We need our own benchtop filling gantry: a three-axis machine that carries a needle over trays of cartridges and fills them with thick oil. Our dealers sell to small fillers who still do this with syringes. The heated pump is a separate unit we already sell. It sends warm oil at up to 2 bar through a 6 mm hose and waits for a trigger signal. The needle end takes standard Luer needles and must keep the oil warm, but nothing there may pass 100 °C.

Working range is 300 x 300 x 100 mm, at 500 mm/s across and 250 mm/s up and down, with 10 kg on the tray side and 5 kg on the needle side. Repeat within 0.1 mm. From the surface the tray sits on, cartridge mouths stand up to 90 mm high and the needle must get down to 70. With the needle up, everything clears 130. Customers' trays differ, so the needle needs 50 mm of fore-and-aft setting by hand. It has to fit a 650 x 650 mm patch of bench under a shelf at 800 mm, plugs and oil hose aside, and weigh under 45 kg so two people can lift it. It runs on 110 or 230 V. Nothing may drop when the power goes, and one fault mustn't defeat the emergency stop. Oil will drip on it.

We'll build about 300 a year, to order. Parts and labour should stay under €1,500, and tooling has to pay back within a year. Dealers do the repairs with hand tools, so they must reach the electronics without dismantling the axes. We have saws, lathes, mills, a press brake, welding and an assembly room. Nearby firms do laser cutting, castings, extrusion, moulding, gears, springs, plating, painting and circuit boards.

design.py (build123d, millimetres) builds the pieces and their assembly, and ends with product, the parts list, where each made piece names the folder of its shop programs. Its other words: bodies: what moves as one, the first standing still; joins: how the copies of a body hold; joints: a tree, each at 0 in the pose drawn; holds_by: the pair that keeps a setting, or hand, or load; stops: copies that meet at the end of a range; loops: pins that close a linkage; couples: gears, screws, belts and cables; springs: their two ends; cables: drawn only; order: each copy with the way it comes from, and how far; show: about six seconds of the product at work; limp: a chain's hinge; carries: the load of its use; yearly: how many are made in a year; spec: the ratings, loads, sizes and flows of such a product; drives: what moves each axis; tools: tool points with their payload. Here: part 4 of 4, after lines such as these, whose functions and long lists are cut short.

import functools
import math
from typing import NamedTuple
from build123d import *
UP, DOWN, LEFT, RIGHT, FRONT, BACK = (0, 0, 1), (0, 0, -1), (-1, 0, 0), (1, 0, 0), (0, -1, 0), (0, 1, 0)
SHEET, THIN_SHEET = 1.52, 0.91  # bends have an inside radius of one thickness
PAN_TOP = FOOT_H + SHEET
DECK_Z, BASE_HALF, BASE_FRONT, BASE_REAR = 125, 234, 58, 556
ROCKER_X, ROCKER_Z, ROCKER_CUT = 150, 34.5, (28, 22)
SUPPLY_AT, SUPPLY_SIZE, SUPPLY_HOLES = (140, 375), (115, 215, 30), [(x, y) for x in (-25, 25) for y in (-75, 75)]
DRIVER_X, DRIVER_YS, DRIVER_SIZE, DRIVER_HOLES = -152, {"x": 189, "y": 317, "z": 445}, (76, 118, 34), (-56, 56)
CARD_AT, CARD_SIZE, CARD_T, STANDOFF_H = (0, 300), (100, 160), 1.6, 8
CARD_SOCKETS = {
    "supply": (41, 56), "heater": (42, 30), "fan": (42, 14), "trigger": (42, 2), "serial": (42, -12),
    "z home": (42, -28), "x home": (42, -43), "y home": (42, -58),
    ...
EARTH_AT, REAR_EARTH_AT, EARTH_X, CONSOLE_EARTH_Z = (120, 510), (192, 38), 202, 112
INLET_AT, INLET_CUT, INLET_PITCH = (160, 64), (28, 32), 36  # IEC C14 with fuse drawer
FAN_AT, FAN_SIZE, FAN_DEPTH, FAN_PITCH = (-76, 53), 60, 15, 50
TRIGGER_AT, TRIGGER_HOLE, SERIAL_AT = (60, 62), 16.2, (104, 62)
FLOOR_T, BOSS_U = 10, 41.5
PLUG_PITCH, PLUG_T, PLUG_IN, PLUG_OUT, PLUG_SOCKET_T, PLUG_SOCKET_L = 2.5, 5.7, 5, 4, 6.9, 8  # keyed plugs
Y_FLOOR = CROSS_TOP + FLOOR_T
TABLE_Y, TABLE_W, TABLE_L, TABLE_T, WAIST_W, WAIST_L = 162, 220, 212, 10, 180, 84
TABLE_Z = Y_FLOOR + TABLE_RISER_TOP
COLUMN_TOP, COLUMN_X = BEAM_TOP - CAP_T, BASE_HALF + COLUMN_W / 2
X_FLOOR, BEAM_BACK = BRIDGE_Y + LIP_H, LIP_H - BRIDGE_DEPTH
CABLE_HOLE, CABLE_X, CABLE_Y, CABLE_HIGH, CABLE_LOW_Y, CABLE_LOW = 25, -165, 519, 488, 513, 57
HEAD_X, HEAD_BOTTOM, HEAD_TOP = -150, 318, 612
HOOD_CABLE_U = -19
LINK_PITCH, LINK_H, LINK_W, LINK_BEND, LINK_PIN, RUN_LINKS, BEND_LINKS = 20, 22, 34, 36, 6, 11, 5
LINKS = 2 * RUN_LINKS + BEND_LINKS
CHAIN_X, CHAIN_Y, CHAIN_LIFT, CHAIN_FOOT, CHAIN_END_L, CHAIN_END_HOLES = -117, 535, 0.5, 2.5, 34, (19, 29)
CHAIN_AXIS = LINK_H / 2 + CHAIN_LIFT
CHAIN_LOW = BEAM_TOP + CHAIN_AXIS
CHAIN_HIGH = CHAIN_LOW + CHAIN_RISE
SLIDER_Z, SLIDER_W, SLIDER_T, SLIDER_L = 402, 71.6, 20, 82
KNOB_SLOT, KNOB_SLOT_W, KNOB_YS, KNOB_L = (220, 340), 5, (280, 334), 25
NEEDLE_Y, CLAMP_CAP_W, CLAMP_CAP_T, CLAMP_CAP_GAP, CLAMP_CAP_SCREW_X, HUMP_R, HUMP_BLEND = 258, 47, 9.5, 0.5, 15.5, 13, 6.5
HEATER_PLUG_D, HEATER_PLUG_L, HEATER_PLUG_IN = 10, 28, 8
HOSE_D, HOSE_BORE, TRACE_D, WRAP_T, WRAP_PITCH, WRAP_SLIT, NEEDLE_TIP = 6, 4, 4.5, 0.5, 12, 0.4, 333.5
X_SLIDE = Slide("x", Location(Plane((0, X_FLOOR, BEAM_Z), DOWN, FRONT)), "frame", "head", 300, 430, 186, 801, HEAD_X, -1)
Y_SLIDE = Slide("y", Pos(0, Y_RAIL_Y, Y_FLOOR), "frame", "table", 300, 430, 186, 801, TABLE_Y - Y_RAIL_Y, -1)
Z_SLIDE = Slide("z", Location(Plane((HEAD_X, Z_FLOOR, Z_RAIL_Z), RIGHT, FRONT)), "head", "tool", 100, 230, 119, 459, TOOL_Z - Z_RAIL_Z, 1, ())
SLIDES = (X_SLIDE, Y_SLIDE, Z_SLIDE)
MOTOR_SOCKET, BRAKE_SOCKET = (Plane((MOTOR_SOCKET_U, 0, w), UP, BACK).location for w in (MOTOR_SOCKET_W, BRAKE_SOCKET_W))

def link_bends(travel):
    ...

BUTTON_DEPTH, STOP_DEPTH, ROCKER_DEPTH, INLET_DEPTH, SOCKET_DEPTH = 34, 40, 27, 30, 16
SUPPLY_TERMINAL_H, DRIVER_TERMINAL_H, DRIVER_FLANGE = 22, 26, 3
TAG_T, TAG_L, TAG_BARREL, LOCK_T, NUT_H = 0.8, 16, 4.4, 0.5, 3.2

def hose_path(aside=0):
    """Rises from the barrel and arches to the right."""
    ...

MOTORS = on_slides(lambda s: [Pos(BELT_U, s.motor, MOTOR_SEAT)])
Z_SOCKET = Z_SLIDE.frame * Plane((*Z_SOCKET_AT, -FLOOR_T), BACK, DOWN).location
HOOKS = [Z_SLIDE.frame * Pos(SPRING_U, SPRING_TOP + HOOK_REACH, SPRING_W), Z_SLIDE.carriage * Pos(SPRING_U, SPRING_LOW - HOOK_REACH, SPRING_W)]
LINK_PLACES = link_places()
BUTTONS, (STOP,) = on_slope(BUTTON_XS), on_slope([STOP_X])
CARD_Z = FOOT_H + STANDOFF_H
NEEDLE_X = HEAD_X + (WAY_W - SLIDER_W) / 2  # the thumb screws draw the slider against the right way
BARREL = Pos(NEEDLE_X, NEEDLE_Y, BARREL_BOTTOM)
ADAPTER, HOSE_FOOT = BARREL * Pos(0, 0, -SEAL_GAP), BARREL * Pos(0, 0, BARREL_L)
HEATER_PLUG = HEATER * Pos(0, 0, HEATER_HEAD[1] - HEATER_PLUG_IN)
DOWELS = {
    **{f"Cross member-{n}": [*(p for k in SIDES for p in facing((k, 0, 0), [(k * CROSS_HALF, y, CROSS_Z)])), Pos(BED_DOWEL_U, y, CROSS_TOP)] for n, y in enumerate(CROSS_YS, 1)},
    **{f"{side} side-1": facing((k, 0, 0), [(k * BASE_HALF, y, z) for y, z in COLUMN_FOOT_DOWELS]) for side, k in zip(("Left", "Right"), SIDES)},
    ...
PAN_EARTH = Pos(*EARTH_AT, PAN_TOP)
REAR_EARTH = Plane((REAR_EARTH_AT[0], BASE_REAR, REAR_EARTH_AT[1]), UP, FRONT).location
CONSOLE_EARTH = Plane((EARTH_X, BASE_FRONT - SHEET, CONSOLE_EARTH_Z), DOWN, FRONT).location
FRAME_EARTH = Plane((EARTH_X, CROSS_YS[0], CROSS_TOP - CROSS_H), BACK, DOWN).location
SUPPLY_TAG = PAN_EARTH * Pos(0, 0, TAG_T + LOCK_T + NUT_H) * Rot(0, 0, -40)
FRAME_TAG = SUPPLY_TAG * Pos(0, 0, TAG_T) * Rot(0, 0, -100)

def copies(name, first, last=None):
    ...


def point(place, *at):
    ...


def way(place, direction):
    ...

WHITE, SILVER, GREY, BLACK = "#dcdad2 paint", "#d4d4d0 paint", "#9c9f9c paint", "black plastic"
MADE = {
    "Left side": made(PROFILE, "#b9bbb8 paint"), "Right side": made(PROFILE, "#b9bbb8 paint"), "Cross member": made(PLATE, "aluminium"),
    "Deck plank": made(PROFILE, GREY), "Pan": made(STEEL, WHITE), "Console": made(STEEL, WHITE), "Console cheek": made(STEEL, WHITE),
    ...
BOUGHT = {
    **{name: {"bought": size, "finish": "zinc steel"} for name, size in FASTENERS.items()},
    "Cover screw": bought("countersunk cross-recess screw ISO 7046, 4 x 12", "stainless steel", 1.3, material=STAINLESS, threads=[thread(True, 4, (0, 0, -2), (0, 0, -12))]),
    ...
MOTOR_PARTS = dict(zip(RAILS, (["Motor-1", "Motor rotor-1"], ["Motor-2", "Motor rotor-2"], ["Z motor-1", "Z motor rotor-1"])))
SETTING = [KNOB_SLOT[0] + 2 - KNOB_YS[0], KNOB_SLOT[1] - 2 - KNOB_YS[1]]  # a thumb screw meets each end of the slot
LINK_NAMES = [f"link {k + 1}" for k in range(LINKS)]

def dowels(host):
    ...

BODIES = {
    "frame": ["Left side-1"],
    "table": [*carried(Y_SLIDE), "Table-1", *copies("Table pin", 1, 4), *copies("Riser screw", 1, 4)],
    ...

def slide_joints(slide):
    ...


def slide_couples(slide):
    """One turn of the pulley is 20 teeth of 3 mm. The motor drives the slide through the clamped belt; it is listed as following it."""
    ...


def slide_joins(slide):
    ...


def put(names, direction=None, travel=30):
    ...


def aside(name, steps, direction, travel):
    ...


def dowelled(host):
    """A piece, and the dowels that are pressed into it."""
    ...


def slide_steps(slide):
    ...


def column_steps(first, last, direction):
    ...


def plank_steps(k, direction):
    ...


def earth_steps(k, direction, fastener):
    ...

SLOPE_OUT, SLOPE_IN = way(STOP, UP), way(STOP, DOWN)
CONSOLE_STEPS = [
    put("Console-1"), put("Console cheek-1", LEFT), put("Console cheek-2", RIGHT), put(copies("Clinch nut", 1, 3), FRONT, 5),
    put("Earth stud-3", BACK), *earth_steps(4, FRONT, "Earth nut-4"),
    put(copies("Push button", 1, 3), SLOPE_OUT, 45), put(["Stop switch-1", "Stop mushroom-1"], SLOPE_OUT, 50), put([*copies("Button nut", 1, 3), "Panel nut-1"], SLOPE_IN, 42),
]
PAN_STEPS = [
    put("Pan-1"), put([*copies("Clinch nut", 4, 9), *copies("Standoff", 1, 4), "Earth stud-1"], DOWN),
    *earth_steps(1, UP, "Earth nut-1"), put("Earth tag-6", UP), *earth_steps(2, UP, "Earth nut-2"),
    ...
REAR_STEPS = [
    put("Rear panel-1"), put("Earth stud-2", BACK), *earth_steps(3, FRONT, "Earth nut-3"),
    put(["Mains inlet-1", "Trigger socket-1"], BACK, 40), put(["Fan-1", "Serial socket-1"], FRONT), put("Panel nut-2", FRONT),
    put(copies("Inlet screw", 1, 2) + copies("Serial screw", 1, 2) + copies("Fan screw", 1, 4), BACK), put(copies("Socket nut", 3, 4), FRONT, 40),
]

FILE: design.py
SLIDER_STEPS = [
    put("Heater block-1"), put("Heater-1", UP), put("Heater screw-1", LEFT), put("Heat pad-1", BACK), put("Slider-1", BACK, 50), put(copies("Pad screw", 1, 2), BACK, 60),
]
BARREL_STEPS = [
    put("Barrel core-1"), put("Hose fitting-1", UP), put("Barrel-1", UP, 60), put("Barrel tip-1", DOWN),
    *aside("adapter", [put("Luer adapter-1"), put("Luer seal-1", UP)], DOWN, 20), put("Needle-1", DOWN),
    put("Hose-1", UP, 35), {"put": ["Hose trace-1"], "in_place": "threaded"}, {"put": ["Hose wrap-1"], "in_place": "wound"},
]
# Set screws, spring posts, buffers, the columns' screws and all screws of the slides go in with threadlocker.
# The bridge is set square to the table before the columns' screws are drawn tight.
# The Z shaft's support is pushed up against the shaft before its screws are tightened; only then is the belt drawn.
# X and Y belts are drawn to 30 N a strand and ramp at 1.5 m/s2: 84 N at 17 from the motor's flange, where its maker allows 75 N at 20.
# The Z belt is drawn to 40 N a strand.
# A gauge sets the tension: over 32 N a strand, X and Y pass their motors' shaft limit.
# The leads are plugged in from above, through the open deck and hatches; planks and hatches go on after them.
ORDER = [
    *dowelled("Left side-1"), *(step for name in copies("Cross member", 1, 2) for step in aside(name.lower(), dowelled(name), RIGHT, 30)),
    *aside("right side", dowelled("Right side-1"), RIGHT, 30), put(copies("Side screw", 1, 4), LEFT), put(copies("Side screw", 5, 8), RIGHT),
    put("Y bed-1", UP), put(copies("Deck screw", 1, 4), DOWN, 40), *slide_steps(Y_SLIDE),
    *aside("console", CONSOLE_STEPS, FRONT, 80), put(copies("Console screw", 1, 3), BACK, 60), *earth_steps(5, DOWN, "Earth screw-1"),
    *aside("pan", PAN_STEPS, DOWN, 80), put(copies("Pan screw", 1, 8) + copies("Foot", 1, 4), DOWN),
    *aside("rear", REAR_STEPS, BACK, 50), put(copies("Rear screw", 1, 4), BACK),
    put("Y cover-1", UP), put("Y end plate-1", FRONT), put("Y end plate-2", BACK), put(copies("Y plate screw", 1, 4), FRONT), put(copies("Y plate screw", 5, 8), BACK),
    *aside("table", [put("Table-1"), put(copies("Table pin", 1, 4), UP)], UP, 30), put(copies("Riser screw", 1, 4), UP),
    put("Left column-1", LEFT), *column_steps(1, 4, LEFT), put(["Base bush-1", "Column bush-1"], RIGHT),
    *aside("beam", [*dowelled("Beam-1"), *slide_steps(X_SLIDE)], RIGHT, 40), *column_steps(5, 8, LEFT),
    *aside("right column", [put("Right column-1"), put("Column bush-2", LEFT)], RIGHT, 30), *column_steps(9, 16, RIGHT),
    put("Base bush-2", LEFT), put("Chain bush-1", UP),
    put(copies("X end block", 1, 2), FRONT), put(copies("End block screw", 1, 4), FRONT), put("X cover-1", FRONT), put(copies("Cover screw", 1, 4), FRONT),
    put("Z body-1", FRONT), put(copies("Riser screw", 5, 8), FRONT, 40), put("Spring post-1", FRONT), *slide_steps(Z_SLIDE), put("Z spring-1", FRONT),
    *aside("z foot", [put("Z end block-1"), put("Buffer-5", UP)], DOWN, 40), *aside("z head", [put("Z end block-2"), put("Buffer spacer-1", DOWN), put("Buffer-6", DOWN)], UP, 60),
    put(copies("End block screw", 5, 8), BACK), put("Z cover-1", FRONT), put(copies("Cover screw", 5, 8), FRONT),
    put("Brake plug-1", UP, 8), put("Sensor socket-1", BACK), put(["Sensor screw-4", "Sensor plug-1"], BACK), put(copies("Pillar", 1, 2), BACK),
    *aside("hood", [put("Motor hood-1"), put(copies("Bracket stud", 1, 2), FRONT)], BACK, 120), put([*copies("Hood screw", 1, 2), "Chain bush-2"], BACK),
    put("Chain fixed end-1", BACK, 40), put(copies("Chain screw", 1, 2), UP),
    *aside("bracket", [put("Chain bracket-1"), put(copies("Chain nut", 1, 2), DOWN)], BACK, 30), put(copies("Bracket nut", 1, 2), BACK),
    put("Chain moving end-1", UP), put(copies("Chain screw", 3, 4), UP), *({"put": [link], "in_place": "opened"} for link in copies("Chain link", 1, LINKS)),
    put(copies("Beam hatch", 1, 2), BACK), put(copies("Hatch screw", 1, 8), BACK), put(copies("Column cap", 1, 2), UP), put(copies("Cap screw", 1, 4), UP),
    *plank_steps(1, LEFT), *plank_steps(2, RIGHT), put("Deck strip-1", BACK), put(copies("Rear screw", 5, 10), BACK),
    put("Tool plate-1", FRONT), put(copies("Riser screw", 9, 12), FRONT), *aside("holder", dowelled("Holder-1"), FRONT, 30), put(copies("Holder screw", 1, 4), FRONT, 60),
    *aside("slider", SLIDER_STEPS, FRONT, 170), put(copies("Thumb screw", 2, 3), RIGHT, 40), put("Heater plug-1", UP),
    *aside("barrel", BARREL_STEPS, FRONT, 90), put("Clamp cap-1", FRONT, 90), put(["Barrel screw-1", "Thumb screw-1"], FRONT, 40),
]

# Cables


def route(body, d, *corners):
    """A cable's points through the corners, each rounded to a little over three diameters."""
    corners = [Vector(c) for c in corners]
    ways = [(b - a).normalized() for a, b in zip(corners, corners[1:])]
    points = [(corners[0], ways[0])]
    for corner, a, b in zip(corners[1:], ways, ways[1:]):
        reach = max(3.15 * d * math.tan(math.radians(a.get_angle(b)) / 2), 1.5 * d)
        points += [(corner - a * reach, a), (corner + b * reach, b)]
    points.append((corners[-1], ways[-1]))
    return [[body, [round(v, 2) for v in p], [round(v, 3) for v in w]] for p, w in points]


def cable(d, finish, through):
    return {"d": d, "finish": finish, "through": through}


def rising(at, z):
    """From a terminal straight up to a height."""
    return [at, (at[0], at[1], z)]


def socket(name):
    x, y = CARD_SOCKETS[name]
    return (CARD_AT[0] + x, CARD_AT[1] + y, CARD_Z + CARD_T + 8)


def driver(axis, plug):
    return (DRIVER_X + DRIVER_SIZE[0] / 2 + 5, DRIVER_YS[axis] + {"steps": -34, "power": 12, "motor": 34}[plug], PAN_TOP + DRIVER_TERMINAL_H)


def supply(x):
    return (SUPPLY_AT[0] + x, SUPPLY_AT[1] - SUPPLY_SIZE[1] / 2 + 7, PAN_TOP + SUPPLY_TERMINAL_H)


def motor_lead(slide, out=0, socket=MOTOR_SOCKET):
    return point(MOTORS[SLIDES.index(slide)] * socket, 0, 0, PLUG_OUT + out)


def sensor_lead(slide, behind):
    """From behind the channel's floor to the sensor."""
    u, s = slide.sensor_lead
    return [point(slide.frame, u, s, -behind), point(slide.frame, u, s, 10), point(slide.frame, u, slide.sensor - slide.home * 3.5, 10)]


def up_column(side, lane, z=CABLE_HIGH):
    x = side * COLUMN_X
    low, high = CABLE_LOW_Y + lane, CABLE_Y + lane
    return [(side * 195, low, CABLE_LOW), (x, low, CABLE_LOW), (x, low, 140), (x, high, 400), (x, high, z)]


def to_head(d, lane, start):
    """From the base up the left column, into the beam and through the chain."""
    y = from_chain(lane)[1]
    base = route("frame", d, *start, *up_column(-1, lane), (-215, CABLE_Y + lane, CABLE_HIGH), (CABLE_X, y, CABLE_HIGH), (CABLE_X, y, CHAIN_LOW), (CHAIN_X - 15, y, CHAIN_LOW))
    return base + [[name, point(place, LINK_PITCH / 2, y - CHAIN_Y, 0), way(place, RIGHT)] for name, place in zip(LINK_NAMES, LINK_PLACES)]


def from_chain(lane):
    """The X sensor's lead stays in the beam, so the others move over."""
    return (CHAIN_X - 15, CHAIN_Y + lane - 1.5, CHAIN_HIGH)


def into_hood(d, lane, rise, end):
    """From the chain to a plug on the Z motor."""
    z = CHAIN_HIGH + rise
    return route("head", d, from_chain(lane), (end[0], from_chain(lane)[1], z), (*end[:2], z), end)


def control(place, depth, name, z):
    end = point(place, 0, 0, -depth)
    turn = point(place, 0, 0, -(place.position.Z - z) / SLOPE_OUT[2])
    return cable(3, "black rubber", route("frame", 3, end, turn, (turn[0], 120, z), *rising(socket(name), z)[::-1]))


def rear_lead(at, name, z):
    return cable(3, "grey rubber", route("frame", 3, (at[0], BASE_REAR + SHEET - SOCKET_DEPTH, at[1]), (at[0], 500, at[1]), (70, 400, z), *rising(socket(name), z)[::-1]))


def tie(body, at, along):
    """A cable tie round the heater's lead, its cut end to the right."""
    ring = Plane(at, Vector(BACK).cross(Vector(along)), along).location
    loop = [[body, point(ring * Rot(0, 0, a), 3.7, 0, 0), way(ring * Rot(0, 0, a), BACK)] for a in range(-90, 271, 90)]
    return cable(1.2, BLACK, [*loop, [body, point(ring, 7, -3.7, 0), way(ring, RIGHT)]])


def chain_tie(body, z):
    """Holds the cables to the foot of an end bracket."""
    x = CHAIN_X - sum(CHAIN_END_HOLES) / 2
    return cable(1.2, BLACK, route(body, 1.2, *[(x, CHAIN_Y + y, z + h) for y, h in ((-10.5, CHAIN_FOOT - CHAIN_AXIS), (-10.5, 3.8), (10.5, 3.8), (10.5, CHAIN_FOOT - CHAIN_AXIS))]))


def earth_wire(*corners):
    return cable(3, "#8fae2a plastic", route("frame", 3, *corners))


def tail(tag, out=0):
    """A point behind an earth tag's barrel."""
    return point(tag, TAG_L + out, 0, TAG_BARREL / 2)


LEAD_TIES = [("tool", (-197, 357, 636), (0.07, 0.14, 1)), ("slider", point(HEATER_PLUG, 0, 0, HEATER_PLUG_L + 3), UP)]
X_SENSOR_LANE, BRAKE_LANE, Z_MOTOR_LANE, Z_SENSOR_LANE, HEATER_LANE = -8.7, -5.6, -1.5, 2.6, 7.2
X_MOTOR_LANE = motor_lead(X_SLIDE)[1] - CABLE_Y
INLET_Y = BASE_REAR + 2 * SHEET - INLET_DEPTH
INLET_EARTH = (INLET_AT[0] + 8, INLET_Y, 56)
Z_SENSOR_X, HEATER_RISE_X = HEAD_X + HOOD_CABLE_U - 4, -175
HEATER_ARCH = [(-108, 495, 641), (-72, 482, 655), (-49, 470, 680), (-61, 450, 699), (-91, 425, 713), (-133, 400, 714), (-174, 380, 697), (-192, 365, 665)]

# Mains, 110 or 230 V, 4 A fuse in the inlet's live pole: inlet, two-pole rocker, supply (2 x 0.75 mm2, sheathed).
# Earth (1.5 mm2): from the inlet to the rear panel and the pan; from the pan to the supply and the frame; from the frame to the console.
# 24 V, 14.6 A from the supply to the card (2 x 1.5 mm2), fused there at 7.5 A. The card makes 5 V, 0.5 A and 3.3 V, 0.1 A.
# Auxiliary 24 V, behind a 1.1 A resetting fuse: sensors, fan, lamp and the stop's two channels (4 cores).
# Stop: each NC contact feeds the coil of its own force-guided relay, and the card reads both channels and the relays' NC contacts.
# The card arms the coils only at a press of Start, with both relays seen open, and after it has charged the drivers through 10 ohms.
# Switched 24 V, behind both relays in series: three drivers (1.5 A each, 2 x 0.75 mm2) and, behind a 1.5 A resetting fuse, the heater (0.85 A).
# Without it the trigger is dead too.
# X, Y and Z motor: one DM542 each, set to 3 A and 6,400 steps a turn (4 x 0.5 mm2); step, direction and enable from the card. No encoders.
# Z brake: 24 V, 0.3 A from the stop's first channel, through a MOSFET of the card (2 x 0.25 mm2). The stop closes it directly;
# the card closes it too when it disables the drivers, or when the switched rail falls under 21 V.
# X, Y and Z home sensor: card inputs, 24 V (3 cores). Exit, pause and start: card inputs; the start ring is lit from the card.
# Heater and its thermistor: the card's MOSFET and an analogue input (4 cores). The hose's trace is fed by the filler.
# Fan: 24 V, 0.09 A. Trigger to the filler: optocoupler. Serial: RS-232.
CABLES = [
    cable(6, "black rubber", route("frame", 6, (INLET_AT[0] - 4, INLET_Y, 68), (INLET_AT[0] - 4, 240, 68), (ROCKER_X + 7, 130, ROCKER_Z), (ROCKER_X + 7, ROCKER_DEPTH, ROCKER_Z))),
    cable(6, "black rubber", route("frame", 6, (ROCKER_X - 7, ROCKER_DEPTH, ROCKER_Z), (ROCKER_X - 7, 130, ROCKER_Z), (172, 200, 76), *rising(supply(32), 76)[::-1])),
    earth_wire(INLET_EARTH, (INLET_EARTH[0], EARTH_AT[1], INLET_EARTH[2]), tail(PAN_EARTH, 32), tail(PAN_EARTH)),
    earth_wire(INLET_EARTH, (172, 505, 60), (200, 510, 78), tail(REAR_EARTH, 24), tail(REAR_EARTH)),
    earth_wire(tail(SUPPLY_TAG), tail(SUPPLY_TAG, 12), (188, 491, 32), (188, 489, 56), *rising(supply(48), 56)[::-1]),
    earth_wire(tail(FRAME_TAG), tail(FRAME_TAG, 12), (90, 490, 82), (195, 200, 84), tail(FRAME_EARTH, 50), tail(FRAME_EARTH)),
    earth_wire(tail(FRAME_EARTH), tail(FRAME_EARTH, 12), (EARTH_X, 106, 60), tail(CONSOLE_EARTH, 36), tail(CONSOLE_EARTH)),
    cable(6, "red rubber", route("frame", 6, *rising(supply(-35), 68), *rising(socket("supply"), 68)[::-1])),
    *(cable(4, "red rubber", route("frame", 4, *rising(socket(f"{axis} power"), z), *rising(driver(axis, "power"), z)[::-1])) for axis, z in zip(DRIVER_YS, (66, 71, 66))),
    *(cable(3, "grey rubber", route("frame", 3, *rising(socket(f"{axis} steps"), z), *rising(driver(axis, "steps"), z)[::-1])) for axis, z in zip(DRIVER_YS, (57, 57, 61))),
    cable(5, "grey rubber", route("frame", 5, *rising(driver("x", "motor"), 90), (65, 420, 90), (130, CABLE_LOW_Y + X_MOTOR_LANE, 78), *up_column(1, X_MOTOR_LANE, motor_lead(X_SLIDE)[2]), motor_lead(X_SLIDE))),
    cable(5, "grey rubber", route("frame", 5, *rising(driver("y", "motor"), 78), (-70, 516, 72), motor_lead(Y_SLIDE, 32), motor_lead(Y_SLIDE))),
    cable(5, "grey rubber", to_head(5, Z_MOTOR_LANE, [*rising(driver("z", "motor"), 66), (-150, CABLE_LOW_Y + Z_MOTOR_LANE, 64)])
          + into_hood(5, Z_MOTOR_LANE, 3.5, motor_lead(Z_SLIDE))),
    cable(3, "red rubber", to_head(3, BRAKE_LANE, [*rising(socket("brake"), 82), (-130, 400, 82), (-160, CABLE_LOW_Y + BRAKE_LANE, 66)])
          + into_hood(3, BRAKE_LANE, -3, motor_lead(Z_SLIDE, socket=BRAKE_SOCKET))),
    cable(3, "black rubber", route("frame", 3, *rising(socket("x home"), 80), (-60, 470, 83), (-130, CABLE_LOW_Y + X_SENSOR_LANE, 75), *up_column(-1, X_SENSOR_LANE),
                                   (-215, CABLE_Y + X_SENSOR_LANE, CABLE_HIGH), *sensor_lead(X_SLIDE, CABLE_Y + X_SENSOR_LANE - X_FLOOR))),
    cable(3, "black rubber", route("frame", 3, *rising(socket("y home"), 76), *sensor_lead(Y_SLIDE, Y_FLOOR - 76))),
    cable(3, "black rubber", to_head(3, Z_SENSOR_LANE, [*rising(socket("z home"), 75), (-45, 440, 64), (-100, CABLE_LOW_Y + Z_SENSOR_LANE, 60)])
          + route("head", 3, from_chain(Z_SENSOR_LANE), (Z_SENSOR_X, from_chain(Z_SENSOR_LANE)[1], CHAIN_HIGH), (Z_SENSOR_X, 498, CHAIN_HIGH), point(Z_SOCKET, 20, 0, 4), point(Z_SOCKET, 6.25, 0, 4))),
    cable(3, "black rubber", route("head", 3, point(Z_SOCKET, 0, 0, PLUG_SOCKET_L + PLUG_OUT), point(Z_SOCKET, 0, 0, 26), *sensor_lead(Z_SLIDE, FLOOR_T + 26))),
    cable(6, "black rubber", to_head(6, HEATER_LANE, [*rising(socket("heater"), 58), (-50, 440, 50), (-85, CABLE_LOW_Y + HEATER_LANE, 52)])
          + route("head", 6, from_chain(HEATER_LANE), *[(HEATER_RISE_X, from_chain(HEATER_LANE)[1], z) for z in (CHAIN_HIGH, 633)], (-140, 512, 636))
          + [["head", list(at)] for at in HEATER_ARCH]
          + [["tool", list(LEAD_TIES[0][1]), [-v for v in LEAD_TIES[0][2]]], ["tool", [-199, 352, 561]], ["tool", [-194, 330, 505]],
             ["slider", point(HEATER_PLUG, 0, 0, HEATER_PLUG_L), list(DOWN)]]),
    *(tie(*where) for where in LEAD_TIES), chain_tie("frame", CHAIN_LOW), chain_tie("head", CHAIN_HIGH),
    *(control(place, BUTTON_DEPTH, name, z) for place, name, z in zip(BUTTONS, ("exit", "pause", "start"), (56, 60, 64))),
    control(STOP, STOP_DEPTH, "stop", 52),
    rear_lead(TRIGGER_AT, "trigger", 56), rear_lead(SERIAL_AT, "serial", 61),
    cable(3, "black rubber", route("frame", 3, (FAN_AT[0] + 29, BASE_REAR - 8, 40), (52, BASE_REAR - 8, 40), (58, 400, 46), *rising(socket("fan"), 46)[::-1])),
]


CARTRIDGE_PITCH, DIP, HOP = 20, -96, -72
SAGGING = (RUN_LINKS - 1, LINKS - 1)


def head_at(x):
    bends = zip(link_bends(0), link_bends(x))
    return {"x": x, **{LINK_NAMES[k]: round(b - a, 3) for k, (a, b) in enumerate(bends) if k not in SAGGING}}


def traverse(start, end, seconds):
    """X and Y together, each (x, y)."""
    count = abs(end[0] - start[0]) // LINK_PITCH
    spots = [[a + (b - a) * k / count for a, b in zip(start, end)] for k in range(1, count + 1)]
    return [{"move": {**head_at(x), "y": y}, "seconds": seconds / count, "steady": True} for x, y in spots]


def fill():
    return [{"move": {"z": DIP}, "seconds": 0.45}, {"move": {"z": HOP}, "seconds": 0.25}]


SHOW = [
    *traverse((0, 0), (140, 150), 1.05), *fill(),
    *traverse((140, 150), (140 + CARTRIDGE_PITCH, 150), 0.3), *fill(),
    *traverse((140 + CARTRIDGE_PITCH, 150), (140 + 2 * CARTRIDGE_PITCH, 150), 0.3), *fill(),
    {"move": {"y": 150 - CARTRIDGE_PITCH}, "seconds": 0.3}, *fill(), {"move": {"z": 0}, "seconds": 0.45},
    *traverse((180, 130), (300, 260), 0.72), *traverse((300, 260), (0, 0), 1.35),
]

product = {
    "name": "Benchtop cartridge oil filling gantry",
    "yearly": 300,
    "pieces": {**{name: {"folder": name.lower().replace(" ", "_"), **piece} for name, piece in MADE.items()}, **BOUGHT},
    "bodies": BODIES,
    "joins": [
        *(join for slide in SLIDES for join in slide_joins(slide)),
        *([cheek, "Console-1", "weld"] for cheek in copies("Console cheek", 1, 2)),  # TIG, ground flush
        *([insert, "Console-1", "press"] for insert in (*copies("Clinch nut", 1, 3), "Earth stud-3")), ["Earth stud-2", "Rear panel-1", "press"],
        *([insert, sheet, "press"] for insert, sheet in zip(copies("Chain nut", 1, 2) + copies("Bracket stud", 1, 2), 2 * ["Chain bracket-1"] + 2 * ["Motor hood-1"])),
        *([insert, "Pan-1", "press"] for insert in (*copies("Clinch nut", 4, 9), *copies("Standoff", 1, 4), "Earth stud-1")),
        *([pin, "Table-1", "press"] for pin in copies("Table pin", 1, 4)),
        *([pin, host, "press"] for host in DOWELS for pin in dowels(host)),
        ["Shaft bearing-1", "Shaft support-1", "press"],
        ["Brake plug-1", "Z motor-1", "press"], ["Sensor plug-1", "Sensor socket-1", "press"],
        ["Mains switch-1", "Pan-1", "snap"], ["Clamp cap-1", "Barrel core-1", "clamp"],
        *([lagging, "Barrel core-1", "press"] for lagging in ("Barrel-1", "Barrel tip-1")),  # pushed on by hand; they carry no load
        ["Needle-1", "Luer adapter-1", "press"],  # a taper, drawn tight by the hub's lugs in the adapter's collar
        ["Hose-1", "Hose fitting-1", "press"],  # gripped by the collet's teeth until the ring is pushed
        *([bush, wall, "press"] for bush, wall in zip([*copies("Base bush", 1, 2), *copies("Column bush", 1, 2), *copies("Chain bush", 1, 2)],
                                                      ["Left side-1", "Right side-1", "Left column-1", "Right column-1", "Beam-1", "Motor hood-1"])),
    ],
    "joints": [
        *(joint for slide in SLIDES for joint in slide_joints(slide)),
        {"name": "needle setting", "type": "slide", "on": "tool", "moves": "slider", "at": [NEEDLE_X, sum(KNOB_YS) / 2, SLIDER_Z], "axis": list(BACK),
         "range": SETTING, "holds_by": ["Thumb screw-2", "Holder-1"]},
        *({"name": name, "type": "hinge", "on": before, "moves": name, "at": point(place), "axis": list(FRONT), "limp": True,
           "range": [(-0.5 if before == "frame" else -4) - bend, LINK_BEND + 1 - bend]}
          for name, before, place, bend in zip(LINK_NAMES, ["frame", *LINK_NAMES], LINK_PLACES, link_bends(0))),
    ],
    "stops": [{"joint": "needle setting", "at": at, "between": [copy, "Holder-1"]} for at, copy in zip(SETTING, copies("Thumb screw", 2, 3))],
    "loops": [{"between": [LINK_NAMES[-1], "head"], "at": [CHAIN_X, CHAIN_Y, CHAIN_HIGH], "axis": list(FRONT)}],
    "couples": [couple for slide in SLIDES for couple in slide_couples(slide)],
    # On the 9.55 mm pitch radius the X and Y motors hold 125 N and give 73 N at 500 rpm; the Z motor holds 157 N and gives 118 N at 250 rpm.
    "drives": [
        {"joint": s.name, "by": MOTOR_PARTS[s.name], "rated": rated, "peak": peak, "speed": speed, "brake": s is Z_SLIDE}
        for s, rated, peak, speed in zip(SLIDES, (72, 72, 115), (120, 120, 150), (500, 500, 250))
    ],
    # It only eases the motor. 0.18 N/mm, wound with 7 N of initial tension: it pulls 9 N at the top and 27 N at the bottom, 900 MPa in its hooks.
    "springs": [{"copy": "Z spring-1", "from": ["head", point(HOOKS[0])], "to": ["tool", point(HOOKS[1])]}],
    "tools": [{"on": "Needle-1", "at": [NEEDLE_X, NEEDLE_Y, NEEDLE_TIP], "payload_kg": 5}, {"on": "Table-1", "at": [0, TABLE_Y, TABLE_Z + TABLE_T], "payload_kg": 10}],
    "carries": [{"on": ["Table-1"], "newtons": 100}, {"on": ["Tool plate-1"], "newtons": 50}],
    "cables": CABLES,
    "order": ORDER,
    "show": SHOW,
    "spec": {
        "grams": 37000,
        "volts": 230, "watts": 200, "hot": {"Heater-1": 90},
        "flows": [  # one passage, hose to barrel and barrel to needle; pump and valve are in the filler
            {"of": "oil", "bar": 2, "in": point(HOSE_FOOT, *(hose_path() @ 0.98)), "out": point(BARREL, 0, 0, 20), "bore": 1},
            {"of": "oil", "bar": 2, "in": point(BARREL, 0, 0, 20), "out": [NEEDLE_X, NEEDLE_Y, NEEDLE_TIP + 5], "bore": 1},
        ],
    },
}
